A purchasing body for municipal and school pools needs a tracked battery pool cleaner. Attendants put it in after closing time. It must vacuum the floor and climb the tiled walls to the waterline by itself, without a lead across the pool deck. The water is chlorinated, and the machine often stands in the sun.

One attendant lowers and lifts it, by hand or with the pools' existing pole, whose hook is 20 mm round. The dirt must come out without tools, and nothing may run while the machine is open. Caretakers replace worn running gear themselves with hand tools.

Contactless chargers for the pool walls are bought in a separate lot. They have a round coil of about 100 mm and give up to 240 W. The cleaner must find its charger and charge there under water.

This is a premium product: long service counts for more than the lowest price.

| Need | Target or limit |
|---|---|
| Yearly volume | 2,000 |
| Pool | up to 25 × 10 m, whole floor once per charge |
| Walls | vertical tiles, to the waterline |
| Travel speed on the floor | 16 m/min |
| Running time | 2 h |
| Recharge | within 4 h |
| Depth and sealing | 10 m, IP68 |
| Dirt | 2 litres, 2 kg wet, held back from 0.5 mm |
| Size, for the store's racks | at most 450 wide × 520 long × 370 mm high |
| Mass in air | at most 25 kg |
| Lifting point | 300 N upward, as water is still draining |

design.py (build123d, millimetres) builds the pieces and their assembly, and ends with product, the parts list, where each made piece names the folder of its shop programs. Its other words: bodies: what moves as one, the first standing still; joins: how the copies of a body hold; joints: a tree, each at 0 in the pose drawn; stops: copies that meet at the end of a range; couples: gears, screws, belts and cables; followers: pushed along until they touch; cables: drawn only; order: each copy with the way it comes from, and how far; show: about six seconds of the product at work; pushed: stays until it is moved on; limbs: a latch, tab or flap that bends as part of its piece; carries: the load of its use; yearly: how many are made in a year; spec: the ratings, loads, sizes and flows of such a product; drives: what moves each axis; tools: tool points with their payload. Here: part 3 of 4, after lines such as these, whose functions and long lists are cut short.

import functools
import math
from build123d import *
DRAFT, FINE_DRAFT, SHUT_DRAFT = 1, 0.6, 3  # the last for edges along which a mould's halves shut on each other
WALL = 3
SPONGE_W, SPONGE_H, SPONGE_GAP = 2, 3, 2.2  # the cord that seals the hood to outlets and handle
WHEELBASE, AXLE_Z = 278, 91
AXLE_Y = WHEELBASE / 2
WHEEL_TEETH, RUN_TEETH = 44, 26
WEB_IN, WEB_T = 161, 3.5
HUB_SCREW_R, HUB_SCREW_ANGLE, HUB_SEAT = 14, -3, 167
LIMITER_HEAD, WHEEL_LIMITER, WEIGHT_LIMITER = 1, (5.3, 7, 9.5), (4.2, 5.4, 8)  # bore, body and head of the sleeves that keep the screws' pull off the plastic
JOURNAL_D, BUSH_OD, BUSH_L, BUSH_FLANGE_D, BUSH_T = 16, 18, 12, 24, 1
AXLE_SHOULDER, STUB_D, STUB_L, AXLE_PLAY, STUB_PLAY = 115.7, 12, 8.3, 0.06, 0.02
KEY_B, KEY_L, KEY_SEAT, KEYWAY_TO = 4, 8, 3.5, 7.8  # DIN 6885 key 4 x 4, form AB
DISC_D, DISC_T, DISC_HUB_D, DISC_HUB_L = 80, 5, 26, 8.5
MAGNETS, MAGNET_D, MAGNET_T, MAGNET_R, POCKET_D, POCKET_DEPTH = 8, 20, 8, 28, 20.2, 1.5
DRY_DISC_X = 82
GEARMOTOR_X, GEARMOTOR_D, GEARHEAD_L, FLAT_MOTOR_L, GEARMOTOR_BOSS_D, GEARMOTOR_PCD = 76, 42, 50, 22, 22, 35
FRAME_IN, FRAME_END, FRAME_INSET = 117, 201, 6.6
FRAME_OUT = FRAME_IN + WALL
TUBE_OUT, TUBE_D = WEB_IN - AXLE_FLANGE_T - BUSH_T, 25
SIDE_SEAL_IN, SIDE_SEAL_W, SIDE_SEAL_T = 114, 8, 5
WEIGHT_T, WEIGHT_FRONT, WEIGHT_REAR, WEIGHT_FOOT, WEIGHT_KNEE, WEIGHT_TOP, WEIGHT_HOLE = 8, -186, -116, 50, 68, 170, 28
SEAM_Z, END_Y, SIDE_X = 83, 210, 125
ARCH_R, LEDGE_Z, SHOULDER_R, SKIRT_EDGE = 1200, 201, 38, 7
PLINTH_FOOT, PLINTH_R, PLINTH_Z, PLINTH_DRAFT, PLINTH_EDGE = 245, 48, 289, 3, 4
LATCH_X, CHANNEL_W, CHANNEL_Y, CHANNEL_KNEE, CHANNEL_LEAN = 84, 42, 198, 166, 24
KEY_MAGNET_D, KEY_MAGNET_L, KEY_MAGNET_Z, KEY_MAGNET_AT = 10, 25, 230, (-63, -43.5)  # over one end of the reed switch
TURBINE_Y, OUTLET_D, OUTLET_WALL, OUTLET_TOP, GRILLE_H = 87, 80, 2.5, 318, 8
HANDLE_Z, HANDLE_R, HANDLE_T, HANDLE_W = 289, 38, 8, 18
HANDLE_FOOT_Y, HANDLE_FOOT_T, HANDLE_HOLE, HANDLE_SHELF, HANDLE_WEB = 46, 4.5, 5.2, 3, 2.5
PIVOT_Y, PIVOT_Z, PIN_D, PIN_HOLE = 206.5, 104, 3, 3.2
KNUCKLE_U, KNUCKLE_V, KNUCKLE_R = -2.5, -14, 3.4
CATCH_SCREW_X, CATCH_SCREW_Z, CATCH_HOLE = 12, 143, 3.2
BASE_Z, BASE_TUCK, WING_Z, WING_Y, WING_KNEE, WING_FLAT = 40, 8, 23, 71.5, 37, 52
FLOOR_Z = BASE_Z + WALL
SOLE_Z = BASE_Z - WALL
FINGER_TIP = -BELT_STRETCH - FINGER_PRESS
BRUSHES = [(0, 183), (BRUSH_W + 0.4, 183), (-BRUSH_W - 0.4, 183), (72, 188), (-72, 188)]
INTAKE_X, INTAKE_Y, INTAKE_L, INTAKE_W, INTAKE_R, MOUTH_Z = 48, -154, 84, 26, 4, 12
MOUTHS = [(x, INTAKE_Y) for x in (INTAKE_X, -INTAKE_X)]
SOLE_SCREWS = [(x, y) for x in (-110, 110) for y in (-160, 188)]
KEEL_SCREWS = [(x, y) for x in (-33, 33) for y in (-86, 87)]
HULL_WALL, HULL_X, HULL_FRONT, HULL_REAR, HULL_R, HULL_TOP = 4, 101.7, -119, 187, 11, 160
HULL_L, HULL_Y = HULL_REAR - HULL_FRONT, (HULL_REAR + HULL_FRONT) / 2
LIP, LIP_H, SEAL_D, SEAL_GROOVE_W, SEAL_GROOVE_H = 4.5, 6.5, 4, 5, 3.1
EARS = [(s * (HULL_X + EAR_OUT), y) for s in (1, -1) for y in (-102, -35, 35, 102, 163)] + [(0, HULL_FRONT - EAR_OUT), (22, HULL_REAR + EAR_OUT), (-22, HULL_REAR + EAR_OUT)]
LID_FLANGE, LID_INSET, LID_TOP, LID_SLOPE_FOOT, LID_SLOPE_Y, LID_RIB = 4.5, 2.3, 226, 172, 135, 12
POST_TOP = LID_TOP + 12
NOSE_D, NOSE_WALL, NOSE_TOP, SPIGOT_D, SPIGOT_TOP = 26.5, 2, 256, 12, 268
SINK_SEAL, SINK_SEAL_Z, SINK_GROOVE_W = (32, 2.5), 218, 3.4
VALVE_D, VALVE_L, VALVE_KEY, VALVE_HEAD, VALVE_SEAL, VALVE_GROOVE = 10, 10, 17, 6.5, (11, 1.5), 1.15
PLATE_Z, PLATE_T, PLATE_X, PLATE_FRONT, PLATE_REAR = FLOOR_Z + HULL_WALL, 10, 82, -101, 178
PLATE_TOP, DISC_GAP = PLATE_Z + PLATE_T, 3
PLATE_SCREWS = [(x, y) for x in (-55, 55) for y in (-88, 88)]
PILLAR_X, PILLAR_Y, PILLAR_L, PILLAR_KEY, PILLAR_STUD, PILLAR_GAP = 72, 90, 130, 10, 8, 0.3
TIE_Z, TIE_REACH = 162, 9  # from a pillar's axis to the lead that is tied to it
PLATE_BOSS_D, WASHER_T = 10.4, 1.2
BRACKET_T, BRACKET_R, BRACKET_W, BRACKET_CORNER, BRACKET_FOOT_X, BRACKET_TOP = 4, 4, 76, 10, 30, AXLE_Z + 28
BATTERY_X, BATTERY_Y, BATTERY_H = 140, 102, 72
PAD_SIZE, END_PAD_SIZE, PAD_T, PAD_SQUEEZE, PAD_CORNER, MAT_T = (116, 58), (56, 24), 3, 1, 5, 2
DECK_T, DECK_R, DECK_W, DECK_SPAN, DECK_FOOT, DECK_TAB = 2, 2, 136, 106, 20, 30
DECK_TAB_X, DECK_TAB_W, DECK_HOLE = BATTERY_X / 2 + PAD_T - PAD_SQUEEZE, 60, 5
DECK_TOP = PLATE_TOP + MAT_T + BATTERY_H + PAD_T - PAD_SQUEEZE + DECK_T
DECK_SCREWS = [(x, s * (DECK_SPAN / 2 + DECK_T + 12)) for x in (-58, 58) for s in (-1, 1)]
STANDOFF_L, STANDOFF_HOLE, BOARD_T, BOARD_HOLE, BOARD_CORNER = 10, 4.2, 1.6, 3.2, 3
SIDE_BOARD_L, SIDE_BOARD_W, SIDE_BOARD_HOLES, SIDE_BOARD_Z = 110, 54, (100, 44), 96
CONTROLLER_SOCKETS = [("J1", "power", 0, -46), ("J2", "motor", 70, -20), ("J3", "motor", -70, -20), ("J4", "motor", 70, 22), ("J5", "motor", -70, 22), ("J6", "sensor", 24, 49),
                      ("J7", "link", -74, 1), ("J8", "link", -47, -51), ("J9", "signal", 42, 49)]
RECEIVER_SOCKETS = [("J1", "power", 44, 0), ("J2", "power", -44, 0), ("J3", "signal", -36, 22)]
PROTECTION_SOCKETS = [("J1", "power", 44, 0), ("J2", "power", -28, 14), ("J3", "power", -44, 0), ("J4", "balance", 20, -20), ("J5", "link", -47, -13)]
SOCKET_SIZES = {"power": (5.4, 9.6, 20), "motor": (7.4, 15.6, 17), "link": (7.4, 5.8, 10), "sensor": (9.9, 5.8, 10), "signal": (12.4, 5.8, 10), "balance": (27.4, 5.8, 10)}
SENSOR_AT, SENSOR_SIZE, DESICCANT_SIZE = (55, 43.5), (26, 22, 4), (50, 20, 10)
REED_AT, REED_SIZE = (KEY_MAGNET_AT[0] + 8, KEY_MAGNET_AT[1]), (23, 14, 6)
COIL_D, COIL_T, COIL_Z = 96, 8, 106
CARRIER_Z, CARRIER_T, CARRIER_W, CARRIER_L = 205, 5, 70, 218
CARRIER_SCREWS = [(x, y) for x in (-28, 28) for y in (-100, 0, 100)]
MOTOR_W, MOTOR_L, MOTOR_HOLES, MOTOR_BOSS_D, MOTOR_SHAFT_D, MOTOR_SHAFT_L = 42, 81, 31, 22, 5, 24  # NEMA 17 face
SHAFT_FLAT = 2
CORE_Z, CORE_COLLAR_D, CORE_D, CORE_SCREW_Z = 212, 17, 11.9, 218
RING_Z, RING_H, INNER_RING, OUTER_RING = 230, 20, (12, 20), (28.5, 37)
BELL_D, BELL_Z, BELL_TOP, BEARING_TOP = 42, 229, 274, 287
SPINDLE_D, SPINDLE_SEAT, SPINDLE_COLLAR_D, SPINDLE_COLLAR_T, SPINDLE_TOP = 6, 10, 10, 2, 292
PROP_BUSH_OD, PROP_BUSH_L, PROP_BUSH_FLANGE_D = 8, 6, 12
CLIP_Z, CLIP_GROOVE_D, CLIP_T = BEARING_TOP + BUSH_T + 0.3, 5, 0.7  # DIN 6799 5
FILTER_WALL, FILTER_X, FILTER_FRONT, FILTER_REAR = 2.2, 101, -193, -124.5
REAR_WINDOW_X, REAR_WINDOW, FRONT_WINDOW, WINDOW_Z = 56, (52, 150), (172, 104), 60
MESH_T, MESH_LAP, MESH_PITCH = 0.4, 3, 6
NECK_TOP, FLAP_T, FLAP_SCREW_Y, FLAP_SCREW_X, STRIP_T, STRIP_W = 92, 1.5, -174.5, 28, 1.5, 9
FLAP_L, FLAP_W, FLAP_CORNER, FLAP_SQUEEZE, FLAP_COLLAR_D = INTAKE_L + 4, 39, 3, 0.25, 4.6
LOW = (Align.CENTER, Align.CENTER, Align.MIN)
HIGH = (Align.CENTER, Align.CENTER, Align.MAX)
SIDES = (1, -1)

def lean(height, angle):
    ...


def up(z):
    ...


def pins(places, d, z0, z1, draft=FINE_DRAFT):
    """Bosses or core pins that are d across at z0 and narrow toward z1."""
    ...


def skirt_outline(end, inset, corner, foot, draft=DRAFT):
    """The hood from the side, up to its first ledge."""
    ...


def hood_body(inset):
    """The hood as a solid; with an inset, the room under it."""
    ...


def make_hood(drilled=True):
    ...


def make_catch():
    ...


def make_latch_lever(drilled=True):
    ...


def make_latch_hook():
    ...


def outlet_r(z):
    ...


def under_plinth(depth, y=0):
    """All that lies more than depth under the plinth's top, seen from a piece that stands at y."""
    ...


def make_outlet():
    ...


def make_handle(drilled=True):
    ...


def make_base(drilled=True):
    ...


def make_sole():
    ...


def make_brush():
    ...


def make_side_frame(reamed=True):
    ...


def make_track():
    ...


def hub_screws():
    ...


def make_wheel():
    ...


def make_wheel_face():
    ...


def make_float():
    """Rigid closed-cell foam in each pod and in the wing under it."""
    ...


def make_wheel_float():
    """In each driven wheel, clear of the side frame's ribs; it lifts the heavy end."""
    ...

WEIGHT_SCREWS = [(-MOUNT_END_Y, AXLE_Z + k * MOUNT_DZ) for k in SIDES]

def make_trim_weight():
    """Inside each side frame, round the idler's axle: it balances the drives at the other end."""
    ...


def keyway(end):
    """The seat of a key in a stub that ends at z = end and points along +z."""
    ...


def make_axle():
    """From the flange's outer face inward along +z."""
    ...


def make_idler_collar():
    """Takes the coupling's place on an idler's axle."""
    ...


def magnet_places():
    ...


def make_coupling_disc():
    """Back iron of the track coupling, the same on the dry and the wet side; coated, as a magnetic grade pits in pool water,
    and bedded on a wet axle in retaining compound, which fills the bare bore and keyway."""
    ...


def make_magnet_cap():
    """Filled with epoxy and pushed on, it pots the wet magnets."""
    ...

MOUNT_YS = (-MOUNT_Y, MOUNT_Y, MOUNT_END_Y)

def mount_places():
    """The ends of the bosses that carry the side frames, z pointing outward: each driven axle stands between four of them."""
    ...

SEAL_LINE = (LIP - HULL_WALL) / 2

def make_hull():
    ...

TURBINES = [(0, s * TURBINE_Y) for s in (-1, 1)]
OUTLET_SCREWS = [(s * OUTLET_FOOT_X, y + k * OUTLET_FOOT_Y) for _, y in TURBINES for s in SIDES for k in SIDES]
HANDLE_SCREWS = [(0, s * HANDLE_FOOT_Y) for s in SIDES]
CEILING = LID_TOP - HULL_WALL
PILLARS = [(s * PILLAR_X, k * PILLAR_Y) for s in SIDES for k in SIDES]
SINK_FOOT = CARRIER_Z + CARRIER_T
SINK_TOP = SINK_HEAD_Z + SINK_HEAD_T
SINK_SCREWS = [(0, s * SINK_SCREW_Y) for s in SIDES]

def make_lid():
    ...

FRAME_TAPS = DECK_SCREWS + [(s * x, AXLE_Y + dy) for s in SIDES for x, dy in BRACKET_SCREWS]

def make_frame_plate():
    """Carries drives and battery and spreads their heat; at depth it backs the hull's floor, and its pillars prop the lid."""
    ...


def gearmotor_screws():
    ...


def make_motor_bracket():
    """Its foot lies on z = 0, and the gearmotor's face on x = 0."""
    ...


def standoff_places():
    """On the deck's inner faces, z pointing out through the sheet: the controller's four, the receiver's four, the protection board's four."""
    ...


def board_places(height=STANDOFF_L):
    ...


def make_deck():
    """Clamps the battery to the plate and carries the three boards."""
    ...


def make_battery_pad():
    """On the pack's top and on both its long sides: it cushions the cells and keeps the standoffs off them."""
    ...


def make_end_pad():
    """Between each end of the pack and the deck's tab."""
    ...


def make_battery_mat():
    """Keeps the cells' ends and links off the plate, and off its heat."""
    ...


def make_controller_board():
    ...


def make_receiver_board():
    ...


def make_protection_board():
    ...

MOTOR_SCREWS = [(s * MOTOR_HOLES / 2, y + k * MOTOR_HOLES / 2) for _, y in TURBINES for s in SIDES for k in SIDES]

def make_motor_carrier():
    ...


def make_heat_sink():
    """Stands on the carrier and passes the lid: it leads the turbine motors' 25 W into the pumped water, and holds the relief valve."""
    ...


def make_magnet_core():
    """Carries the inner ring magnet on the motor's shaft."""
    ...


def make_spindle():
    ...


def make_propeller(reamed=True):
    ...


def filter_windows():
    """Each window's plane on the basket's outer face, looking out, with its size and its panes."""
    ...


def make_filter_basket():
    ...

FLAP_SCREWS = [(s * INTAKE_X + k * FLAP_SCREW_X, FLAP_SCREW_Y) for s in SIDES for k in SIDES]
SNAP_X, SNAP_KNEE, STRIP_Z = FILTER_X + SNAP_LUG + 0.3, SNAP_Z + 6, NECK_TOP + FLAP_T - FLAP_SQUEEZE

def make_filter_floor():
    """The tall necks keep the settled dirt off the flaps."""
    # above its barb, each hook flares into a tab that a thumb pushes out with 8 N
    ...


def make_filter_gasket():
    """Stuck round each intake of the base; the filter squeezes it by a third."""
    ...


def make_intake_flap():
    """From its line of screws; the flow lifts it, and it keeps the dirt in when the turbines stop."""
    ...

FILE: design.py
@functools.cache
def make_flap_strip():
    with BuildPart() as strip:
        with BuildSketch():
            RectangleRounded(2 * INTAKE_X + FLAP_L, STRIP_W, 2)
            with Locations(*[(x, 0) for x, _ in FLAP_SCREWS]):
                Circle(1.6, mode=Mode.SUBTRACT)
        extrude(amount=STRIP_T)
    return strip.part


# ---------------------------------------------------------------- bought parts, to their catalogue sizes
def turned(*outline):
    with BuildPart() as part:
        with BuildSketch(Plane.XZ):
            Polygon(*outline, align=None)
        revolve(axis=Axis.Z)
    return part.part


def ring(bore, outside, height):
    return turned((bore / 2, 0), (outside / 2, 0), (outside / 2, height), (bore / 2, height))


def socket_screw(d, length, head, key, depth):
    """head: its outline from the shank outward and up."""
    with BuildPart() as screw:
        add(turned((0, -length), (0.38 * d, -length), (d / 2, 0.12 * d - length), *head, (0, head[-1][1])))
        with BuildSketch(up(head[-1][1])):
            RegularPolygon(key / 2, 6, major_radius=False)
        extrude(amount=-depth, mode=Mode.SUBTRACT)
    return screw.part


def make_cap_screw(d, length, head_d, key):
    return socket_screw(d, length, [(d / 2, 0), (head_d / 2, 0), (head_d / 2, 0.9 * d), (head_d / 2 - 0.08 * d, d)], key, 0.55 * d)


def make_button_screw(d, length, key):
    return socket_screw(d, length, [(d / 2, 0), (0.95 * d, 0), (0.95 * d, 0.08 * d), (0.75 * d, 0.35 * d), (0.4 * d, 0.55 * d)], key, 0.32 * d)


def make_countersunk_screw(d, length, key):
    return socket_screw(d, length, [(d / 2, -0.62 * d), (1.12 * d, 0)], key, 0.44 * d)


def make_set_screw(d, length, key):
    return socket_screw(d, length, [(d / 2, 0)], key, 0.48 * d)


def make_tapping_screw(d, length):
    head, high = 0.95 * d, 0.83 * d
    with BuildPart() as screw:
        add(turned((0, -length), (0.1 * d, -length), (d / 2, 0.8 * d - length), (d / 2, 0), (head, 0), (head, 0.58 * high), (0.66 * head, high), (0, high)))
        with BuildSketch(up(high)):
            with PolarLocations(0, 2, angular_range=180):
                Rectangle(d, 0.22 * d)
        extrude(amount=-0.5 * high, mode=Mode.SUBTRACT)
    return screw.part


def make_grooved_pin(length):
    """A hinge pin is grooved at its outer end, a knuckle pin in the middle; the ridges, 3.15 across, are left out."""
    return turned((0, 0), (PIN_D / 2 - 0.3, 0), (PIN_D / 2, 0.3), (PIN_D / 2, length - 0.3), (PIN_D / 2 - 0.3, length), (0, length))


def make_flanged_bush(bore, outside, length, flange):
    """It is sold about 0.1 oversize for a reamed H7 seat, and drawn as fitted."""
    return turned((bore / 2, BUSH_T - length), (outside / 2 - 0.4, BUSH_T - length), (outside / 2, BUSH_T - length + 0.7), (outside / 2, 0), (flange / 2, 0), (flange / 2, BUSH_T), (bore / 2 + 0.3, BUSH_T), (bore / 2, BUSH_T - 0.3))


def make_limiter(sizes, length):
    """Its head lies on z = 0."""
    bore, body, head = (d / 2 for d in sizes)
    return turned((bore, -length), (body - 0.3, -length), (body, 0.3 - length), (body, 0), (head, 0), (head, LIMITER_HEAD), (bore, LIMITER_HEAD))


def make_o_ring(bore, cord):
    with BuildPart() as o_ring:
        Torus((bore + cord) / 2, cord / 2)
    return o_ring.part


def make_relief_valve():
    """Shut against water, it lets gas out from 0.2 bar; with the valve out, its hole is the port for the leak test. Its inside is left out."""
    bore, cord = VALVE_SEAL
    with BuildPart() as valve:
        with BuildSketch():
            RegularPolygon(VALVE_KEY / 2, 6, major_radius=False)
        extrude(amount=VALVE_HEAD)
        add(turned((2, 0), (2, -VALVE_L), (VALVE_D / 2 - 0.6, -VALVE_L), (VALVE_D / 2, 0.6 - VALVE_L), (VALVE_D / 2, 0)))
        add(ring(bore, bore + 2.7 * cord, VALVE_GROOVE), mode=Mode.SUBTRACT)
    return valve.part


def make_key():
    with BuildPart() as key:
        with BuildSketch():
            SlotOverall(KEY_L, KEY_B)
            Rectangle(KEY_L / 2, KEY_B, align=(Align.MIN, Align.CENTER))
        extrude(amount=KEY_B)
    return key.part


def make_e_clip():
    with BuildPart() as clip:
        add(ring(CLIP_GROOVE_D, 11, CLIP_T))
        with BuildSketch():
            Polygon((0, 0), (6, -4.5), (6, 4.5), align=None)
            Rectangle(6, CLIP_GROOVE_D - 0.9, align=(Align.MIN, Align.CENTER))
        extrude(amount=CLIP_T, mode=Mode.SUBTRACT)
    return clip.part


def make_standoff():
    with BuildPart() as standoff:
        add(ring(3, STANDOFF_HOLE, STANDOFF_L))
    return standoff.part


def make_pillar():
    with BuildPart() as pillar:
        with BuildSketch():
            RegularPolygon(PILLAR_KEY / 2, 6, major_radius=False)
        extrude(amount=PILLAR_L)
        add(turned((0, -PILLAR_STUD), (2.4, -PILLAR_STUD), (3, 0.6 - PILLAR_STUD), (3, 0), (0, 0)))
        with Locations((0, 0, PILLAR_L)):
            Cylinder(3, 12, align=HIGH, mode=Mode.SUBTRACT)
    return pillar.part


def make_cable_tie():
    """Round a pillar and, toward +y, its lead."""
    half, corner = PILLAR_KEY / 2, PILLAR_KEY / math.sqrt(3)
    with BuildPart() as tie:
        with BuildSketch() as loop:
            side = [(corner / 2, -half), (corner, 0), (2.7, TIE_REACH + 1.5), (1.2, TIE_REACH + 2.8)]
            inside = Polygon(*side, *[(-x, y) for x, y in side[::-1]], align=None)
            offset(amount=1)
            with Locations((0, -half - 2.5)):
                Rectangle(4.5, 4)
            add(inside, mode=Mode.SUBTRACT)
        extrude(amount=1.25, both=True)
    return tie.part


def make_side_seal():
    """Stuck in the hood's corner over a side frame, whose edge squeezes it by 28%: it shuts that seam, and tensions the latches."""
    with BuildPart() as seal:
        with BuildSketch(Plane.YZ.offset(SIDE_SEAL_IN)):
            add(skirt_outline(END_Y - WALL, WALL, SHOULDER_R - WALL, SEAM_Z + 0.5))
            inset = WALL + SIDE_SEAL_T
            add(skirt_outline(END_Y - inset, inset, SHOULDER_R - inset, BASE_Z), mode=Mode.SUBTRACT)
        extrude(amount=SIDE_SEAL_W)
        add(hood_body(WALL), mode=Mode.INTERSECT)
    return seal.part


def sponge_band(y=0):
    """The height that a sponge ring takes, stretched on to its shoulder, before the hood squeezes it by 27%."""
    return under_plinth(WALL + SPONGE_GAP - SPONGE_H, y) - under_plinth(WALL + SPONGE_GAP, y)


def make_outlet_seal():
    with BuildPart() as seal:
        add(pins([(0, 0)], 2 * (outlet_r(POST_TOP) + SPONGE_W), POST_TOP, PLINTH_Z))
        add(pins([(0, 0)], 2 * outlet_r(POST_TOP), POST_TOP, PLINTH_Z), mode=Mode.SUBTRACT)
        add(sponge_band(TURBINE_Y), mode=Mode.INTERSECT)
    return seal.part


def make_handle_seal():
    with BuildPart() as seal:
        with BuildSketch(up(POST_TOP)):
            RectangleRounded(HANDLE_W + 2 * SPONGE_W, 2 * (HANDLE_R + SPONGE_W), SPONGE_W)
            Rectangle(HANDLE_W, 2 * HANDLE_R, mode=Mode.SUBTRACT)
        extrude(amount=PLINTH_Z - POST_TOP)
        add(sponge_band(), mode=Mode.INTERSECT)
    return seal.part


def make_gearmotor():
    """Flat brushless motor behind a three-stage planetary gearhead; the face lies on z = 0."""
    r, back = GEARMOTOR_D / 2, -GEARHEAD_L - FLAT_MOTOR_L
    with BuildPart() as case:
        add(turned((0, back), (r - 2.5, back), (r - 0.5, back + 2), (r - 0.5, -GEARHEAD_L), (r, -GEARHEAD_L), (r, -0.6), (r - 0.6, 0), (GEARMOTOR_BOSS_D / 2, 0), (GEARMOTOR_BOSS_D / 2, 3), (8.03, 3), (8.03, -9.95), (10.1, -9.95), (10.1, -14), (0, -14)))
        with Locations(*gearmotor_screws()):
            Cylinder(2, 8, align=HIGH, mode=Mode.SUBTRACT)
    return case.part


def make_gearmotor_shaft():
    shoulder, stub = DRY_DISC_X - GEARMOTOR_X, (STUB_D - STUB_PLAY) / 2
    with BuildPart() as shaft:
        add(turned((0, -14), (10, -14), (10, -10), (8, -10), (8, shoulder), (stub, shoulder), (stub, shoulder + STUB_L - 0.4), (stub - 0.4, shoulder + STUB_L), (2, shoulder + STUB_L), (2, shoulder + STUB_L - 11), (0, shoulder + STUB_L - 11)))
        add(keyway(shoulder + STUB_L), mode=Mode.SUBTRACT)
    return shaft.part


def make_turbine_motor():
    with BuildPart() as motor:
        Box(MOTOR_W, MOTOR_W, MOTOR_L, align=HIGH)
        chamfer(motor.edges().filter_by(Axis.Z), 3.5)
        Cylinder(MOTOR_BOSS_D / 2, 2, align=LOW)
        add(turned((0, -15), (4.1, -15), (4.1, -10.95), (MOTOR_SHAFT_D / 2 + 0.02, -10.95), (MOTOR_SHAFT_D / 2 + 0.02, 2), (0, 2)), mode=Mode.SUBTRACT)
        with GridLocations(MOTOR_HOLES, MOTOR_HOLES, 2, 2):
            Cylinder(1.5, 6, align=HIGH, mode=Mode.SUBTRACT)
    return motor.part


def make_turbine_shaft():
    with BuildPart() as shaft:
        add(turned((0, -15), (4, -15), (4, -11), (MOTOR_SHAFT_D / 2 - 0.01, -11), (MOTOR_SHAFT_D / 2 - 0.01, MOTOR_SHAFT_L - 0.4), (MOTOR_SHAFT_D / 2 - 0.4, MOTOR_SHAFT_L), (0, MOTOR_SHAFT_L)))
        with Locations((SHAFT_FLAT + 1, 0, 6)):
            Box(2, MOTOR_SHAFT_D, MOTOR_SHAFT_L, align=LOW, mode=Mode.SUBTRACT)
    return shaft.part


def make_battery():
    with BuildPart() as battery:
        Box(BATTERY_X, BATTERY_Y, BATTERY_H, align=LOW)
        fillet(battery.edges().filter_by(Axis.Z), 9)
    return battery.part


def make_coil():
    """The winding lies on z = 0, its ferrite behind it."""
    return turned((14, 0), (COIL_D / 2 - 2, 0), (COIL_D / 2 - 2, 4), (COIL_D / 2, 4), (COIL_D / 2, COIL_T), (0, COIL_T), (0, 4), (14, 4))


def make_block(length, width, height):
    with BuildPart() as block:
        Box(length, width, height, align=LOW)
        fillet(block.edges().filter_by(Axis.Z), 3)
    return block.part


def make_socket(kind):
    """A keyed header, soldered to its board, and the latching plug in it are drawn as one."""
    length, width, height = SOCKET_SIZES[kind]
    with BuildPart() as socket:
        Box(length, width, 0.6 * height, align=LOW)
        Box(length - 1, width - 1, height, align=LOW)
        with Locations((0, width / 2, 0.4 * height) if kind != "motor" else (length / 2, 0, 0.4 * height)):
            Box(3, 3, 0.5 * height, align=LOW)
    return socket.part

SEAL_LENGTH = round(4 * (HULL_X - HULL_R) + 2 * (HULL_L - 2 * HULL_R) + 2 * math.pi * (HULL_R + SEAL_LINE))


def make_seal():
    """Drawn round; lid and groove squeeze it by 22%."""
    with BuildPart() as seal:
        with BuildSketch(mode=Mode.PRIVATE) as line:
            RectangleRounded(2 * (HULL_X + SEAL_LINE), HULL_L + 2 * SEAL_LINE, HULL_R + SEAL_LINE)
        path = line.wire()
        with BuildSketch(Plane(path @ 0, z_dir=path % 0)):
            Circle(SEAL_D / 2)
        sweep(path=path)
    return seal.part


def make_mesh(window):
    """Woven mesh of 0.5 mm; its openings are drawn coarse."""
    width, height = window
    with BuildPart() as mesh:
        cells = [Wire.make_rect(MESH_PITCH - 1.5, MESH_PITCH - 1.5, Plane(p)) for p in GridLocations(MESH_PITCH, MESH_PITCH, int(width // MESH_PITCH), int(height // MESH_PITCH))]
        extrude(Face(Wire.make_rect(width + 2 * MESH_LAP, height + 2 * MESH_LAP), cells), amount=MESH_T, dir=(0, 0, 1), clean=False)
    return mesh.part


# ---------------------------------------------------------------- places
def side(s, y=0, turn=0):
    """The right (1) or left (-1) side, z pointing outward along an axle."""
    return Location(Plane((0, y, AXLE_Z), x_dir=(0, s, 0), z_dir=(s, 0, 0))) * Rot(0, 0, turn)


def at(places, z, flipped=False):
    return [Pos(x, y, z) * Rot(180 * flipped, 0, 0) for x, y in places]


FLIP, ACROSS = Rot(180, 0, 0), Rot(0, 90, 0)
# The robot is drawn unloaded, as the soft fingers first touch the floor; 1 N bends them, and it settles on its tracks
STANCE = Pos(0, 0, -FINGER_TIP)
DRIVEN = [side(s, AXLE_Y, 4 * 360 / WHEEL_TEETH) for s in SIDES]
IDLERS = [side(s, -AXLE_Y) for s in SIDES]
WHEELS = DRIVEN + IDLERS
AXLE_PLACES = [p * Pos(0, 0, WEB_IN) * FLIP for p in WHEELS]
HUBS = [p * Pos(0, 0, DRY_DISC_X) for p in DRIVEN] + [p * Pos(0, 0, AXLE_SHOULDER) * FLIP for p in WHEELS]
DISCS = HUBS[:4]  # dry right, dry left, wet right, wet left
GEARMOTORS = [side(s, AXLE_Y) * Pos(0, 0, GEARMOTOR_X) for s in SIDES]
LATCHES = [(s * LATCH_X, e) for e in (-1, 1) for s in SIDES]
LATCH_PLACES = [Pos(x, 0) * Rot(0, 0, 90 - 90 * e) for x, e in LATCHES]
PIVOTS = [p * Pos(0, PIVOT_Y, PIVOT_Z) for p in LATCH_PLACES]
BOARDS = board_places()
SOCKETS = [(kind, place * Pos(x, y, BOARD_T), k) for k, (place, sockets) in enumerate(zip(BOARDS, (CONTROLLER_SOCKETS, RECEIVER_SOCKETS, PROTECTION_SOCKETS))) for _, kind, x, y in sockets]
MESHES = [place * Pos(0, 0, -FILTER_WALL - MESH_T) for place, _, _ in filter_windows()]
COIL_Y = HULL_REAR - HULL_WALL - lean(HULL_TOP - COIL_Z, FINE_DRAFT)
PILLAR_PLACES = [Pos(x, y) * Rot(0, 0, math.copysign(90, x)) for x, y in PILLARS]  # y points inward
WEIGHT_PLACES = [Location(Plane((s * (FRAME_IN - WEIGHT_T / 2) - WEIGHT_T / 2, 0, 0), x_dir=(0, 1, 0), z_dir=(1, 0, 0))) for s in SIDES]
WEIGHT_SEATS = [side(s, y) * Pos(0, z - AXLE_Z, FRAME_OUT) for s in SIDES for y, z in WEIGHT_SCREWS]
WHEEL_SEATS = [p * q for p in WHEELS for q in at(hub_screws(), HUB_SEAT)]
OUTLET_PLACES = [Rot(0, 0, 90 - 90 * s) * Pos(0, TURBINE_Y) for s in (-1, 1)]
HINGE_PIN_L, KNUCKLE_PIN_L = 40, 32


def sockets(kind):
    return [place for k, place, _ in SOCKETS if k == kind]


if __name__ == "__main__":
    tap29, tap35, tap42, tap48 = make_tapping_screw(2.9, 9.5), make_tapping_screw(3.5, 13), make_tapping_screw(4.2, 16), make_tapping_screw(4.8, 16)
    m3, m4, m5 = make_cap_screw(3, 10, 5.5, 2.5), make_cap_screw(4, 10, 7, 3), make_cap_screw(5, 12, 8.5, 4)
    tap35_short, tap42_mid, button3, button4, sunk4 = make_tapping_screw(3.5, 9.5), make_tapping_screw(4.2, 13), make_button_screw(3, 6, 2), make_button_screw(4, 10, 2.5), make_countersunk_screw(4, 10, 2.5)
    washer, magnet, key, standoff, e_clip, set_screw = ring(4.3, 16, WASHER_T), turned((0, 0), (MAGNET_D / 2, 0), (MAGNET_D / 2, MAGNET_T), (0, MAGNET_T)), make_key(), make_standoff(), make_e_clip(), make_set_screw(4, 6, 2)
    axle_bush, propeller_bush = make_flanged_bush(JOURNAL_D, BUSH_OD, BUSH_L, BUSH_FLANGE_D), make_flanged_bush(SPINDLE_D, PROP_BUSH_OD, PROP_BUSH_L, PROP_BUSH_FLANGE_D)
    gearmotor, gearmotor_shaft, turbine_motor, turbine_shaft = make_gearmotor(), make_gearmotor_shaft(), make_turbine_motor(), make_turbine_shaft()
    inner_ring, outer_ring, rear_mesh, hinge_pin, knuckle_pin = ring(*INNER_RING, RING_H), ring(*OUTER_RING, RING_H), make_mesh(REAR_WINDOW), make_grooved_pin(HINGE_PIN_L), make_grooved_pin(KNUCKLE_PIN_L)
    pillar, cable_tie, side_seal, outlet_seal, tap35_long, m4_long = make_pillar(), make_cable_tie(), make_side_seal(), make_outlet_seal(), make_tapping_screw(3.5, 16), make_cap_screw(4, 12, 7, 3)
    wheel_limiter, weight_limiter = make_limiter(WHEEL_LIMITER, HUB_SEAT - WEB_IN), make_limiter(WEIGHT_LIMITER, WALL)
    plugs = {kind: make_socket(kind) for kind in SOCKET_SIZES}
    assembly = Compound(children=[
        STANCE * make_hull(),  # Hull-1
        STANCE * make_lid(),  # Lid-1
        STANCE * Pos(0, HULL_Y, HULL_TOP - SEAL_GROOVE_H + SEAL_D / 2) * make_seal(),  # Lid seal-1
        *[STANCE * p * tap42 for p in at(EARS, HULL_TOP + LID_FLANGE)],  # Lid screw
        STANCE * Pos(0, 0, PLATE_Z) * make_frame_plate(),  # Frame plate-1
        *[STANCE * p * washer for p in at(PLATE_SCREWS, PLATE_TOP)],  # Plate washer
        *[STANCE * p * tap35_short for p in at(PLATE_SCREWS, PLATE_TOP + WASHER_T)],  # Plate screw
        *[STANCE * p * Pos(0, 0, PLATE_TOP) * pillar for p in PILLAR_PLACES],  # Pillar
        *[STANCE * p * Pos(0, 0, TIE_Z) * cable_tie for p in PILLAR_PLACES[::2]],  # Cable tie
        STANCE * Pos(0, 0, PLATE_TOP) * make_battery_mat(),  # Battery mat-1
        STANCE * Pos(0, 0, PLATE_TOP + MAT_T) * make_battery(),  # Battery-1
        *[STANCE * side(s) * Pos(0, DECK_TOP - DECK_TAB + END_PAD_SIZE[1] / 2 + 1 - AXLE_Z, DECK_TAB_X - PAD_T) * make_end_pad() for s in SIDES],  # End pad
        *[STANCE * p * Pos(0, 0, -PAD_T) * make_battery_pad() for p in board_places(0)],  # Battery pad
        STANCE * make_deck(),  # Deck-1
        *[STANCE * p * m4 for p in at(DECK_SCREWS, PLATE_TOP + DECK_T)],  # Deck screw
        *[STANCE * p * standoff for p in standoff_places()],  # Standoff
        STANCE * BOARDS[0] * make_controller_board(),  # Controller board-1
        STANCE * BOARDS[1] * make_receiver_board(),  # Receiver board-1
        STANCE * BOARDS[2] * make_protection_board(),  # Protection board-1
        *[STANCE * p * Pos(0, 0, STANDOFF_L + BOARD_T) * button3 for p in standoff_places()],  # Board screw
        *[STANCE * p * plugs["power"] for p in sockets("power")],  # Power plug
        *[STANCE * p * plugs["motor"] for p in sockets("motor")],  # Motor plug
        *[STANCE * p * plugs["sensor"] for p in sockets("sensor")],  # Sensor plug
        *[STANCE * p * plugs["balance"] for p in sockets("balance")],  # Balance plug
        *[STANCE * p * plugs["link"] for p in sockets("link")],  # Link plug
        *[STANCE * p * plugs["signal"] for p in sockets("signal")],  # Signal plug
        STANCE * Pos(0, COIL_Y, COIL_Z) * Rot(90 - FINE_DRAFT, 0, 0) * make_coil(),  # Charging coil-1
        STANCE * Pos(0, PLATE_FRONT + 13, PLATE_TOP) * make_block(*DESICCANT_SIZE),  # Desiccant-1
        STANCE * Pos(*SENSOR_AT, CEILING) * FLIP * make_block(*SENSOR_SIZE),  # Water sensor-1
        STANCE * Pos(*REED_AT, CEILING) * FLIP * make_block(*REED_SIZE),  # Reed switch-1
        *[STANCE * Pos(s * GEARMOTOR_X, AXLE_Y, PLATE_TOP) * Rot(0, 0, 90 - 90 * s) * make_motor_bracket() for s in SIDES],  # Motor bracket
        *[STANCE * p * m4 for p in at(FRAME_TAPS[len(DECK_SCREWS):], PLATE_TOP + BRACKET_T)],  # Bracket screw
        *[STANCE * p * gearmotor for p in GEARMOTORS],  # Gearmotor
        *[STANCE * p * Pos(0, 0, GEARMOTOR_X) * gearmotor_shaft for p in DRIVEN],  # Gearmotor shaft
        *[STANCE * p * Pos(x, y, BRACKET_T - 0.12) * sunk4 for p in GEARMOTORS for x, y in gearmotor_screws()],  # Gearmotor screw
        *[STANCE * p * make_coupling_disc() for p in DISCS],  # Coupling disc
        *[STANCE * p * q * magnet for p in DISCS for q in magnet_places()],  # Coupling magnet
        *[STANCE * p * make_magnet_cap() for p in DISCS[2:]],  # Magnet cap
        *[STANCE * p * Location(Plane((KEY_SEAT, 0, STUB_L - KEY_L / 2 - 0.05), x_dir=(0, 0, 1), z_dir=(1, 0, 0))) * key for p in DISCS],  # Key
        *[STANCE * p * make_idler_collar() for p in HUBS[4:]],  # Idler collar
        *[STANCE * p * Pos(0, 0, DISC_HUB_L) * washer for p in HUBS],  # Hub washer
        *[STANCE * p * Pos(0, 0, DISC_HUB_L + WASHER_T) * button4 for p in HUBS],  # Hub screw
        *[STANCE * side(s) * make_side_frame() for s in SIDES],  # Side frame
        *[STANCE * side(s) * make_float() for s in SIDES],  # Float
        *[STANCE * p * Pos(0, 0, WALL) * tap48 for p in mount_places()],  # Frame screw
        *[STANCE * p * make_trim_weight() for p in WEIGHT_PLACES],  # Trim weight
        *[STANCE * p * weight_limiter for p in WEIGHT_SEATS],  # Weight limiter
        *[STANCE * p * Pos(0, 0, LIMITER_HEAD) * m4 for p in WEIGHT_SEATS],  # Weight screw
        *[STANCE * p * q * axle_bush for p in WHEELS for q in (Pos(0, 0, TUBE_OUT), Pos(0, 0, FRAME_IN) * FLIP)],  # Axle bush
        *[STANCE * p * make_axle() for p in AXLE_PLACES],  # Axle
        *[STANCE * p * make_wheel() for p in WHEELS],  # Wheel
        *[STANCE * p * make_wheel_float() for p in DRIVEN],  # Wheel float
        *[STANCE * p * make_wheel_face() for p in WHEELS],  # Wheel face
        *[STANCE * p * wheel_limiter for p in WHEEL_SEATS],  # Wheel limiter
        *[STANCE * p * Pos(0, 0, LIMITER_HEAD) * m5 for p in WHEEL_SEATS],  # Wheel screw
        *[STANCE * side(s) * make_track() for s in SIDES],  # Track
        STANCE * Pos(0, 0, CARRIER_Z) * make_motor_carrier(),  # Motor carrier-1
        *[STANCE * p * tap35_long for p in at(CARRIER_SCREWS, CARRIER_Z, True)],  # Carrier screw
        STANCE * Pos(0, 0, SINK_FOOT) * make_heat_sink(),  # Heat sink-1
        STANCE * Pos(0, 0, SINK_SEAL_Z) * make_o_ring(*SINK_SEAL),  # Sink seal-1
        *[STANCE * p * m4_long for p in at(SINK_SCREWS, CARRIER_Z, True)],  # Sink screw
        STANCE * Pos(0, 0, SINK_TOP) * make_relief_valve(),  # Relief valve-1
        STANCE * Pos(0, 0, SINK_TOP + VALVE_GROOVE / 2) * make_o_ring(*VALVE_SEAL),  # Valve seal-1
        *[STANCE * p * turbine_motor for p in at(TURBINES, CARRIER_Z)],  # Turbine motor
        *[STANCE * p * turbine_shaft for p in at(TURBINES, CARRIER_Z)],  # Turbine shaft
        *[STANCE * p * m3 for p in at(MOTOR_SCREWS, CARRIER_Z + CARRIER_T)],  # Motor screw
        *[STANCE * p * make_magnet_core() for p in at(TURBINES, CORE_Z)],  # Magnet core
        *[STANCE * p * Pos(SHAFT_FLAT + 6, 0) * ACROSS * set_screw for p in at(TURBINES, CORE_SCREW_Z)],  # Core screw
        *[STANCE * p * inner_ring for p in at(TURBINES, RING_Z)],  # Inner ring magnet
        *[STANCE * p * outer_ring for p in at(TURBINES, RING_Z)],  # Outer ring magnet
        *[STANCE * p * make_spindle() for p in at(TURBINES, SPIGOT_TOP)],  # Spindle
        *[STANCE * p * make_propeller() for p in at(TURBINES, 0)],  # Propeller
        *[STANCE * p * q * propeller_bush for p in at(TURBINES, 0) for q in (Pos(0, 0, BEARING_TOP), Pos(0, 0, SPIGOT_TOP + SPINDLE_COLLAR_T + BUSH_T) * FLIP)],  # Propeller bush
        *[STANCE * p * e_clip for p in at(TURBINES, CLIP_Z)],  # Propeller clip
        *[STANCE * p * make_outlet() for p in OUTLET_PLACES],  # Outlet
        *[STANCE * p * outlet_seal for p in OUTLET_PLACES],  # Outlet seal
        *[STANCE * p * tap35 for p in at(OUTLET_SCREWS, POST_TOP + WALL)],  # Outlet screw
        STANCE * make_handle(),  # Handle-1
        STANCE * make_handle_seal(),  # Handle seal-1
        *[STANCE * p * tap48 for p in at(HANDLE_SCREWS, POST_TOP + HANDLE_FOOT_T)],  # Handle screw
        STANCE * make_base(),  # Base-1
        *[STANCE * p * make_filter_gasket() for p in at(MOUTHS, FLOOR_Z)],  # Filter gasket
        STANCE * make_sole(),  # Sole-1
        *[STANCE * p * tap42 for p in at(KEEL_SCREWS, SOLE_Z, True)],  # Keel screw
        *[STANCE * p * tap42_mid for p in at(SOLE_SCREWS, SOLE_Z, True)],  # Sole screw
        *[STANCE * Pos(x, e * y) * make_brush() for e in (-1, 1) for x, y in BRUSHES],  # Brush
        *[STANCE * p * make_latch_lever() for p in PIVOTS],  # Latch lever
        *[STANCE * p * make_latch_hook() for p in PIVOTS],  # Latch hook
        *[STANCE * p * ACROSS * Pos(0, 0, -HINGE_PIN_L / 2) * hinge_pin for p in PIVOTS],  # Hinge pin
        *[STANCE * p * Pos(0, KNUCKLE_U, KNUCKLE_V) * ACROSS * Pos(0, 0, -KNUCKLE_PIN_L / 2) * knuckle_pin for p in PIVOTS],  # Knuckle pin
        STANCE * make_filter_floor(),  # Filter floor-1
        *[STANCE * Pos(s * INTAKE_X, FLAP_SCREW_Y, NECK_TOP) * make_intake_flap() for s in SIDES],  # Intake flap
        STANCE * Pos(0, FLAP_SCREW_Y, STRIP_Z) * make_flap_strip(),  # Flap strip-1
        *[STANCE * p * tap29 for p in at(FLAP_SCREWS, STRIP_Z + STRIP_T)],  # Flap screw
        STANCE * make_filter_basket(),  # Filter basket-1
        STANCE * MESHES[0] * make_mesh(FRONT_WINDOW),  # Front mesh-1
        *[STANCE * p * rear_mesh for p in MESHES[1:]],  # Rear mesh
        STANCE * make_hood(),  # Hood-1
        STANCE * Pos(*KEY_MAGNET_AT, KEY_MAGNET_Z) * turned((0, 0), (KEY_MAGNET_D / 2, 0), (KEY_MAGNET_D / 2, KEY_MAGNET_L), (0, KEY_MAGNET_L)),  # Hood magnet-1
        *[STANCE * Rot(0, 0, 90 - 90 * s) * side_seal for s in SIDES],  # Side seal
        *[STANCE * p * make_catch() for p in LATCH_PLACES],  # Catch
        *[STANCE * p * Pos(s * CATCH_SCREW_X, CHANNEL_Y - WALL - 0.03, CATCH_SCREW_Z) * Rot(90, 0, 0) * tap29 for p in LATCH_PLACES for s in SIDES],  # Catch screw
    ])


# ---------------------------------------------------------------- product
def copies(name, *numbers):
    return [f"{name}-{n}" for n in numbers]


def batch(name, size, k=0):
    """The k-th set of so many copies."""
    return copies(name, *range(k * size + 1, (k + 1) * size + 1))


def put(names, way=None, travel=None, **more):
    return {"put": [names] if isinstance(names, str) else names, **({"from": way, "travel": travel} if way else {}), **more}


def group(name, *steps):
    return {"group": name, "steps": list(steps)}


def made(name, material, finish, **more):
    return {name: {"folder": name.lower().replace(" ", "_"), "material": material, "finish": finish, **more}}


def tapped(d, pitch, places, z0, z1):
    return [{"male": False, "d": d, "pitch": pitch, "from": [x, y, z0], "to": [x, y, z1]} for x, y in places]


def point(x, y, z):
    """A point of the robot, measured from the floor."""
    return [x, y, z + STANCE.position.Z]


def lead(d, finish, *points):
    return {"d": d, "finish": finish, "through": [["hull", point(*p), list(way)] for p, way in points]}


UP, DOWN, RIGHT, LEFT, REAR, FRONT = [0, 0, 1], [0, 0, -1], [1, 0, 0], [-1, 0, 0], [0, 1, 0], [0, -1, 0]
OUT, IN = [RIGHT, LEFT], [LEFT, RIGHT]
SIDE_NAMES, END_NAMES = ["right", "left"], ["front", "rear"]
WHITE, BLUE, GREY, BLACK = "white plastic", "#1f78c8 plastic", "#9a9da1 plastic", "#2b2d30 plastic"
A4 = {"material": "stainless steel 316", "finish": "stainless steel"}
GEARMOTOR = "brushless planetary gearmotor 42 mm with flat motor, 24 V 30 W, 100:1, 34 rpm, 5 N m, 200 N axial, with Hall sensors"
TURBINE_MOTOR = "brushless motor 42 x 81, 24 V 55 W, 3000 rpm, 0.18 N m, with Hall sensors"
BUSH = {"material": "filled PPS with solid lubricant", "finish": "dark grey plastic"}  # a grade that doesn't swell under water
PLUG = {"material": "PA6 V0", "finish": "white plastic"}
PLUG_NAMES = [f"{kind.capitalize()} plug-{[k for k, _, _ in SOCKETS[:i + 1]].count(kind)}" for i, (kind, _, _) in enumerate(SOCKETS)]
LOCKED = [("Core screw", 1, "Magnet core", 2), ("Gearmotor screw", 4, "Gearmotor", 2), ("Motor screw", 4, "Turbine motor", 2), ("Bracket screw", 8, "Frame plate", 1)]
BOARD_NAMES = ["Controller board-1", "Receiver board-1", "Protection board-1"]


def rotor(k):
    """The copies of the k-th coupling half."""
    return [f"Coupling disc-{k + 1}", *batch("Coupling magnet", MAGNETS, k), f"Key-{k + 1}", f"Hub washer-{k + 1}", f"Hub screw-{k + 1}"]


def wheel(k):
    return [f"Axle-{k + 1}", f"Wheel-{k + 1}", f"Wheel face-{k + 1}", *batch("Wheel limiter", 3, k), *batch("Wheel screw", 3, k)]


def drive_steps(k):
    n = k + 1
    return [group(f"dry rotor {n}", put(f"Coupling disc-{n}"), put(batch("Coupling magnet", MAGNETS, k), OUT[k], 15)),
            group(f"drive {n}", put(f"Motor bracket-{n}"), put([f"Gearmotor-{n}", f"Gearmotor shaft-{n}"], IN[k], 60), put(batch("Gearmotor screw", 4, k), OUT[k], 20),
                  put(f"Key-{n}", list(Plane(DISCS[k]).x_dir), 10), put(f"@dry rotor {n}", OUT[k], 20), put(f"Hub washer-{n}", OUT[k], 15), put(f"Hub screw-{n}", OUT[k], 20))]


def side_steps(k):
    n, wet, idler = k + 1, k + 3, k + 5
    bushes = [4 * j + 2 * k for j in (0, 1)]
    return [group(f"wet rotor {n}", put(f"Coupling disc-{wet}"), put(batch("Coupling magnet", MAGNETS, k + 2), IN[k], 15), put(f"Magnet cap-{n}", IN[k], 20)),
            group(f"side {n}", put(f"Side frame-{n}"), put(f"Float-{n}", IN[k], 70), put([f"Axle bush-{b + 1}" for b in bushes], OUT[k], 20), put([f"Axle bush-{b + 2}" for b in bushes], IN[k], 20),
                  put(copies("Axle", n, n + 2), OUT[k], 60), put(f"Key-{wet}", list(Plane(DISCS[k + 2]).x_dir), 10), put(f"@wet rotor {n}", IN[k], 20), put(f"Idler collar-{n}", IN[k], 20),
                  put(copies("Hub washer", wet, idler), IN[k], 15), put(copies("Hub screw", wet, idler), IN[k], 20),
                  put(f"Trim weight-{n}", IN[k], 25), put(batch("Weight limiter", 2, k), OUT[k], 20), put(batch("Weight screw", 2, k), OUT[k], 20)),
            put(f"@side {n}", OUT[k], 40), put(batch("Frame screw", 2 * len(MOUNT_YS), k), OUT[k], 70)]


def track_steps(k):
    n = k + 1
    return [group(f"driven wheel {n}", put(f"Wheel-{n}"), put(f"Wheel float-{n}", IN[k], 45)), put(f"@driven wheel {n}", OUT[k], 60), put(f"Wheel-{n + 2}", OUT[k], 60),
            put(f"Track-{n}", OUT[k], 80), put(copies("Wheel face", n, n + 2), OUT[k], 40), *[put(batch(name, 3, k) + batch(name, 3, k + 2), OUT[k], 40) for name in ("Wheel limiter", "Wheel screw")]]


def latch_steps(k):
    n = k + 1
    return [group(f"latch {n}", put(f"Latch lever-{n}"), put(f"Knuckle pin-{n}", RIGHT, 40))]


# Rails. Battery: 25.9 V (29.4 V full), 17.5 Ah, through the protection board's switches and the controller's 15 A fuse; about 7 A at work, 11 A peak.
# Charge: coil -> receiver board, to 29.2 V at 6 A -> protection board; the receiver ends a charge by shorting its coil. The base on the pool's wall is left out
# Made on the controller: 12 V 0.1 A (gate drive), 5 V 0.3 A (Hall sensors), 3.3 V 0.15 A.
# Track gearmotors, 0.9 A each (2 A peak): controller J4 and J5. Turbine motors, 2.6 A each (3.5 A peak): J2 and J3. Each lead has three phases and the Hall sensors.
# Each stage measures its current, which tells a slipping coupling or a jam.
# Water sensor: J6. Cell taps and thermistor: protection board J4. Gyroscope, inclinometer, Bluetooth and a leak sensor are on the controller.
# Stop: the hood's magnet holds a reed switch (J7) shut. With the hood off, all rails are off, and so are the drives. There is no brake.
# Off: for shipping and storage the controller puts the protection board to sleep (J8 to its J5), and the next charge wakes it.
# Homing: the receiver tells the controller (its J3 to J9) how strong the base's field is; the robot follows the waterline until it meets the field, and steers to its peak.
CONTROLLER_TOP = DECK_TOP - DECK_T + STANDOFF_L + BOARD_T
PLUG_Y, PLUG_X, PLUG_TOP = DECK_SPAN / 2 + STANDOFF_L + BOARD_T + 15, RECEIVER_SOCKETS[0][2] + SOCKET_SIZES["power"][0] / 2, CONTROLLER_TOP + SOCKET_SIZES["motor"][2]
LANE_X, LOOP_Z, PACK_END, MOTOR_PLUG_X, TIE_X = 88, 186, BATTERY_X / 2, CONTROLLER_SOCKETS[1][2], PILLAR_X - TIE_REACH
LINK_Y, LINK_TOP, SLEEP_X = DECK_SPAN / 2 + STANDOFF_L + BOARD_T + SOCKET_SIZES["link"][2], CONTROLLER_TOP + SOCKET_SIZES["link"][2], PROTECTION_SOCKETS[4][2]
CABLES = [
    lead(5, "red rubber", ((PACK_END, -36, SIDE_BOARD_Z), RIGHT), ((LANE_X, -54, SIDE_BOARD_Z), FRONT), ((LANE_X, -61, SIDE_BOARD_Z), FRONT), ((PACK_END, -PLUG_Y, SIDE_BOARD_Z), LEFT), ((PLUG_X, -PLUG_Y, SIDE_BOARD_Z), LEFT)),  # battery to protection board
    lead(3.5, "grey rubber", ((PACK_END, -36, 76), RIGHT), ((LANE_X - 2, -52, 76), FRONT), ((LANE_X - 2, -57, 76), FRONT), ((PACK_END + 1, -72, 76), LEFT), ((33, -72, 76), LEFT)),  # cell taps and thermistor
    lead(5, "red rubber", ((-28, -PLUG_Y, 114), UP), ((-28, -PLUG_Y, 140), UP), ((-28, -63, 160), REAR), ((-11, -46, 160), RIGHT), ((-2.2, -46, 160), RIGHT)),  # protection board to controller
    lead(4.5, "red rubber", ((-PLUG_X, PLUG_Y, SIDE_BOARD_Z), LEFT), ((-PACK_END, PLUG_Y, SIDE_BOARD_Z), LEFT), ((-LANE_X, 61, SIDE_BOARD_Z), FRONT), ((-LANE_X, -61, SIDE_BOARD_Z), FRONT), ((-PACK_END, -PLUG_Y, SIDE_BOARD_Z), RIGHT), ((-PLUG_X, -PLUG_Y, SIDE_BOARD_Z), RIGHT)),  # receiver to protection board
    lead(4.5, "white rubber", ((34, COIL_Y - COIL_T + 0.3, 122), FRONT), ((44, PLUG_Y + 16, 122), FRONT), ((44, PLUG_Y, 106), DOWN), ((44, PLUG_Y, 100.3), DOWN)),  # coil to receiver
    *[lead(5, "black rubber", ((s * 16, AXLE_Y, AXLE_Z + GEARMOTOR_D / 2 - 1), UP), ((s * 30, 126, 136), (s, -1, 0)), ((s * 50, 103, 137), (s, -1, 0.1)), ((s * TIE_X, PILLAR_Y, TIE_Z - 4), UP), ((s * TIE_X, PILLAR_Y, TIE_Z + 2), UP),
           ((s * 66, 70, LOOP_Z - 4), FRONT), ((s * MOTOR_PLUG_X, 44, LOOP_Z - 4), FRONT), ((s * MOTOR_PLUG_X, 22, PLUG_TOP), DOWN)) for s in SIDES],  # gearmotors, tied clear of the couplings
    # the lid's four leads lie in loops, so that it lifts by 130 before they are unplugged
    lead(5, "black rubber", ((MOTOR_W / 2, -TURBINE_Y, LOOP_Z), RIGHT), ((42, -100, 164), DOWN), ((42, -102, 150), DOWN), ((45, -85, 133), REAR), ((48, -68, 150), UP), ((50, -68, 162), UP), ((64, -48, LOOP_Z - 4), (0.5, 1, 0)), ((MOTOR_PLUG_X, -20, PLUG_TOP), DOWN)),  # front turbine
    lead(5, "black rubber", ((-MOTOR_W / 2, TURBINE_Y, LOOP_Z), LEFT), ((-40, 68, LOOP_Z), FRONT), ((-21, 49, LOOP_Z), RIGHT), ((-6, 49, LOOP_Z), RIGHT), ((13, 30, LOOP_Z), FRONT), ((13, 8, LOOP_Z), FRONT), ((-6, -11, LOOP_Z), LEFT), ((-46, -18, LOOP_Z - 2), LEFT), ((-MOTOR_PLUG_X, -20, PLUG_TOP), DOWN)),  # rear turbine
    lead(2.5, "grey rubber", ((*SENSOR_AT, CEILING - SENSOR_SIZE[2]), DOWN), ((*SENSOR_AT, LOOP_Z + 20), DOWN), ((53, 30, LOOP_Z + 7), FRONT), ((48, -26, LOOP_Z + 4), FRONT), ((36, -38, LOOP_Z), LEFT), ((24, -26, LOOP_Z - 4), REAR), ((24, 31, LOOP_Z - 12), REAR), ((24, 49, CONTROLLER_TOP + SOCKET_SIZES["sensor"][2]), DOWN)),  # water sensor
    lead(2.5, "black rubber", ((*REED_AT, CEILING - REED_SIZE[2]), DOWN), ((*REED_AT, LOOP_Z + 20), DOWN), ((-53, -30, LOOP_Z + 8), REAR), ((-46, 24, LOOP_Z + 6), REAR), ((-34, 36, LOOP_Z), RIGHT), ((-22, 24, LOOP_Z - 8), FRONT), ((-22, 14, LOOP_Z - 10), FRONT),
         ((-35, 1, LOOP_Z - 13), LEFT), ((-60, 1, LOOP_Z - 14), LEFT), ((*CONTROLLER_SOCKETS[6][2:], LINK_TOP), DOWN)),  # reed switch
    lead(2.5, "grey rubber", ((SLEEP_X, -LINK_Y, SIDE_BOARD_Z + PROTECTION_SOCKETS[4][3]), FRONT), ((SLEEP_X, -LINK_Y - 16, SIDE_BOARD_Z + 3), UP), ((SLEEP_X, -LINK_Y - 16, 146), UP), ((SLEEP_X, -66, LINK_TOP + 15), REAR), ((*CONTROLLER_SOCKETS[7][2:], LINK_TOP), DOWN)),  # sleep line
    lead(3, "grey rubber", ((-RECEIVER_SOCKETS[2][2], LINK_Y, SIDE_BOARD_Z + RECEIVER_SOCKETS[2][3]), REAR), ((36, LINK_Y + 12, 130), UP), ((38, LINK_Y + 12, 148), UP), ((42, 64, LINK_TOP + 15), FRONT), ((*CONTROLLER_SOCKETS[8][2:], LINK_TOP), DOWN)),  # receiver's signals
]

product = {
    "name": "Classic tracked battery pool cleaner",
    "yearly": 2000,
    "pieces": {
        **made("Hood", "ASA", WHITE), **made("Side frame", "ASA", WHITE), **made("Sole", "ASA", WHITE),
        **made("Base", "ASA", BLUE), **made("Catch", "ASA", BLUE), **made("Handle", "PP-GF30", BLUE),
        **made("Wheel", "ASA", BLUE), **made("Wheel face", "ASA", BLUE),
        **made("Outlet", "ASA", GREY), **made("Latch lever", "acetal (POM)", GREY), **made("Latch hook", "acetal (POM)", GREY),
        **made("Track", "rubber EPDM", "#85888b rubber"), **made("Brush", "rubber EPDM", "#aeb0b3 rubber"), **made("Intake flap", "rubber EPDM", "black rubber"),
        **made("Hull", "PC-ABS", BLACK), **made("Lid", "PC-ABS", BLACK), **made("Magnet cap", "ASA", BLACK), **made("Propeller", "PBT-GF30", BLACK),
        **made("Filter basket", "PP", GREY), **made("Filter floor", "PP", GREY), **made("Flap strip", "stainless steel 316", "stainless steel"),
        **made("Float", "foam", "#d9d4c2 foam"), **made("Wheel float", "foam", "#d9d4c2 foam"),  # rigid closed-cell foam that bears 1 bar
        **made("Battery pad", "foam", "black foam"), **made("End pad", "foam", "black foam"), **made("Filter gasket", "foam", "black foam"), **made("Battery mat", "rubber EPDM", "black rubber"),
        **made("Heat sink", "aluminium 6061-T6", "dark grey anodised aluminium"), **made("Idler collar", "acetal (POM)", WHITE), **made("Trim weight", "stainless steel 316", "stainless steel"),
        **made("Axle", "stainless steel 316", "stainless steel"), **made("Spindle", "stainless steel 316", "stainless steel"), **made("Coupling disc", "stainless steel 430", "black paint"),
        **made("Magnet core", "free-cutting steel 11SMnPb30", "zinc steel"), **made("Frame plate", "aluminium 5052-H32", "aluminium"), **made("Motor bracket", "mild steel S235", "zinc steel"),
        **made("Deck", "galvanised steel DX51D", "zinc steel"), **made("Motor carrier", "aluminium 5052-H32", "aluminium"),
        **made("Controller board", "FR4", "green"), **made("Receiver board", "FR4", "green"), **made("Protection board", "FR4", "green"),
        "Gearmotor": {"bought": GEARMOTOR, "material": "steel", "finish": "steel", "grams": 480, "threads": tapped(4, 0.7, gearmotor_screws(), 0, -8)},

        "Gearmotor shaft": {"bought": GEARMOTOR, "material": "steel C45", "finish": "steel", "grams": 40, "threads": tapped(4, 0.7, [(0, 0)], DRY_DISC_X - GEARMOTOR_X + STUB_L, DRY_DISC_X - GEARMOTOR_X + STUB_L - 11)},
        "Turbine motor": {"bought": TURBINE_MOTOR, "material": "steel", "finish": "blackened steel", "grams": 640, "threads": tapped(3, 0.5, [(x, y + TURBINE_Y) for x, y in MOTOR_SCREWS[:4]], 0, -6)},
        "Turbine shaft": {"bought": TURBINE_MOTOR, "material": "steel C45", "finish": "steel", "grams": 6},
        "Battery": {"bought": "lithium-ion battery pack 7S5P 18650, 25.9 V 17.5 Ah, with cell taps and thermistor", "material": "lithium-ion cells in heat-shrink PVC", "finish": "#2456a8 plastic", "grams": 2100},
        "Charging coil": {"bought": "wireless power receiver coil 96 mm, litz wire on ferrite, 240 W", "material": "copper and ferrite", "finish": "copper", "grams": 260},
        "Water sensor": {"bought": "capacitive through-wall water sensor, 5 V 5 mA", "material": "ABS", "finish": BLACK, "grams": 4},
        "Reed switch": {"bought": "flat-pack reed sensor 23 x 14 x 6, normally open, 10 W, with lead", "material": "PA6", "finish": BLACK, "grams": 3},
        "Hood magnet": {"bought": f"rod magnet {KEY_MAGNET_D} x {KEY_MAGNET_L}, neodymium, sealed in a plastic sheath", "material": "neodymium in PBT", "finish": BLACK, "grams": 11},
        "Relief valve": {"bought": "submersible pressure relief valve M10, opens at 0.2 bar, hard anodised", "material": "aluminium 6061-T6", "finish": "dark grey anodised aluminium", "grams": 6,
                         "threads": [{"male": True, "d": VALVE_D, "pitch": 1.5, "from": [0, 0, 0], "to": [0, 0, -VALVE_L]}]},
        **{name: {"bought": f"ORING {bore}x{cord}", "material": "rubber EPDM", "finish": "black rubber"} for name, (bore, cord) in (("Sink seal", SINK_SEAL), ("Valve seal", VALVE_SEAL))},
        **{name: {"bought": f"EPDM sponge cord {SPONGE_W} x {SPONGE_H}, spliced to a ring {length} long", "material": "foam", "finish": "black foam", "grams": 0.3} for name, length in (("Outlet seal", 250), ("Handle seal", 185))},
        "Wheel limiter": {"bought": "headed compression limiter for M5, 7 x 6, stainless", "grams": 1.2, **A4},
        "Weight limiter": {"bought": "headed compression limiter for M4, 5.4 x 3, stainless", "grams": 0.5, **A4},
        "Desiccant": {"bought": "silica gel sachet 10 g", "material": "silica gel", "finish": WHITE, "grams": 10},
        "Coupling magnet": {"bought": f"MAGNET {MAGNET_D}x{MAGNET_T}"},
        "Inner ring magnet": {"bought": "ring magnet 20 x 12 x 20, 6 poles, neodymium N42H", "material": "neodymium", "finish": "nickel", "grams": 30},
        "Outer ring magnet": {"bought": "ring magnet 37 x 28.5 x 20, 6 poles, neodymium, sealed in a plastic sheath", "material": "neodymium in PBT", "finish": BLACK, "grams": 52},
        "Lid seal": {"bought": f"O-ring cord {SEAL_D} mm, EPDM 50 Shore A, spliced to a ring {SEAL_LENGTH} long", "material": "rubber EPDM", "finish": "black rubber", "grams": 15},
        "Side seal": {"bought": f"self-adhesive EPDM sponge strip {SIDE_SEAL_W} x {SIDE_SEAL_T}, 600 long", "material": "foam", "finish": "black foam", "grams": 3},
        "Pillar": {"bought": f"male-female hexagon standoff M6 x {PILLAR_L} + {PILLAR_STUD}, {PILLAR_KEY} across flats, steel", "material": "steel", "finish": "zinc steel", "grams": 88,
                   "threads": [{"male": True, "d": 6, "pitch": 1, "from": [0, 0, 0], "to": [0, 0, -PILLAR_STUD]}]},
        "Cable tie": {"bought": "nylon cable tie, 2.5 wide, 100 long", "material": "PA6", "finish": WHITE, "grams": 0.2},
        "Hinge pin": {"bought": f"half-length taper grooved pin ISO 8745 {PIN_D} x {HINGE_PIN_L}, stainless", "grams": 2.2, **A4},
        "Knuckle pin": {"bought": f"centre grooved pin ISO 8742 {PIN_D} x {KNUCKLE_PIN_L}, stainless", "grams": 1.8, **A4},
        "Front mesh": {"bought": "woven PP filter mesh 0.5 mm, 178 x 110", "material": "PP", "finish": WHITE, "grams": 3},
        "Rear mesh": {"bought": "woven PP filter mesh 0.5 mm, 58 x 156", "material": "PP", "finish": WHITE, "grams": 2},
        "Axle bush": {"bought": "flanged plain bush 16 x 18 x 12, flange 24, plastic", "grams": 1.2, **BUSH},
        "Propeller bush": {"bought": "flanged plain bush 6 x 8 x 6, flange 12, plastic", "grams": 0.3, **BUSH},
        "Power plug": {"bought": "Mini-Fit Jr header with latching plug, 2 poles, 13 A", "grams": 3, **PLUG},
        "Motor plug": {"bought": "Micro-Fit header with latching plug, 8 poles, 5 A", "grams": 3, **PLUG},
        "Sensor plug": {"bought": "XH header with plug, 3 poles", "grams": 1, **PLUG},
        "Link plug": {"bought": "XH header with plug, 2 poles", "grams": 1, **PLUG},
        "Signal plug": {"bought": "XH header with plug, 4 poles", "grams": 1, **PLUG},
        "Balance plug": {"bought": "XH header with plug, 10 poles", "grams": 2, **PLUG},
        "Key": {"bought": "parallel key DIN6885 AB 4 x 4 x 8, stainless", "grams": 0.9, **A4},
        **{name: {"bought": "large or penny washer M4, 16 x 1.2, stainless", "grams": 1.8, **A4} for name in ("Plate washer", "Hub washer")},
        **{name: {"bought": size, **A4} for name, size in {
            "Lid screw": "TAPPING 4.2x16", "Keel screw": "TAPPING 4.2x16", "Sole screw": "TAPPING 4.2x13", "Plate screw": "TAPPING 3.5x9.5", "Frame screw": "TAPPING 4.8x16", "Handle screw": "TAPPING 4.8x16",
            "Carrier screw": "TAPPING 3.5x16", "Outlet screw": "TAPPING 3.5x13", "Flap screw": "TAPPING 2.9x9.5", "Catch screw": "TAPPING 2.9x9.5",
            "Deck screw": "ISO4762 M4x10", "Bracket screw": "ISO4762 M4x10", "Motor screw": "ISO4762 M3x10", "Sink screw": "ISO4762 M4x12", "Board screw": "ISO7380 M3x6", "Hub screw": "ISO7380 M4x10",
            "Wheel screw": "ISO4762 M5x12", "Weight screw": "ISO4762 M4x10",  # both with a nylon patch, as liquid thread lock cracks ASA
            "Gearmotor screw": "ISO10642 M4x10", "Core screw": "ISO4026 M4x6", "Propeller clip": "DIN6799 5", "Standoff": "STANDOFF M3x10"}.items()},
    },
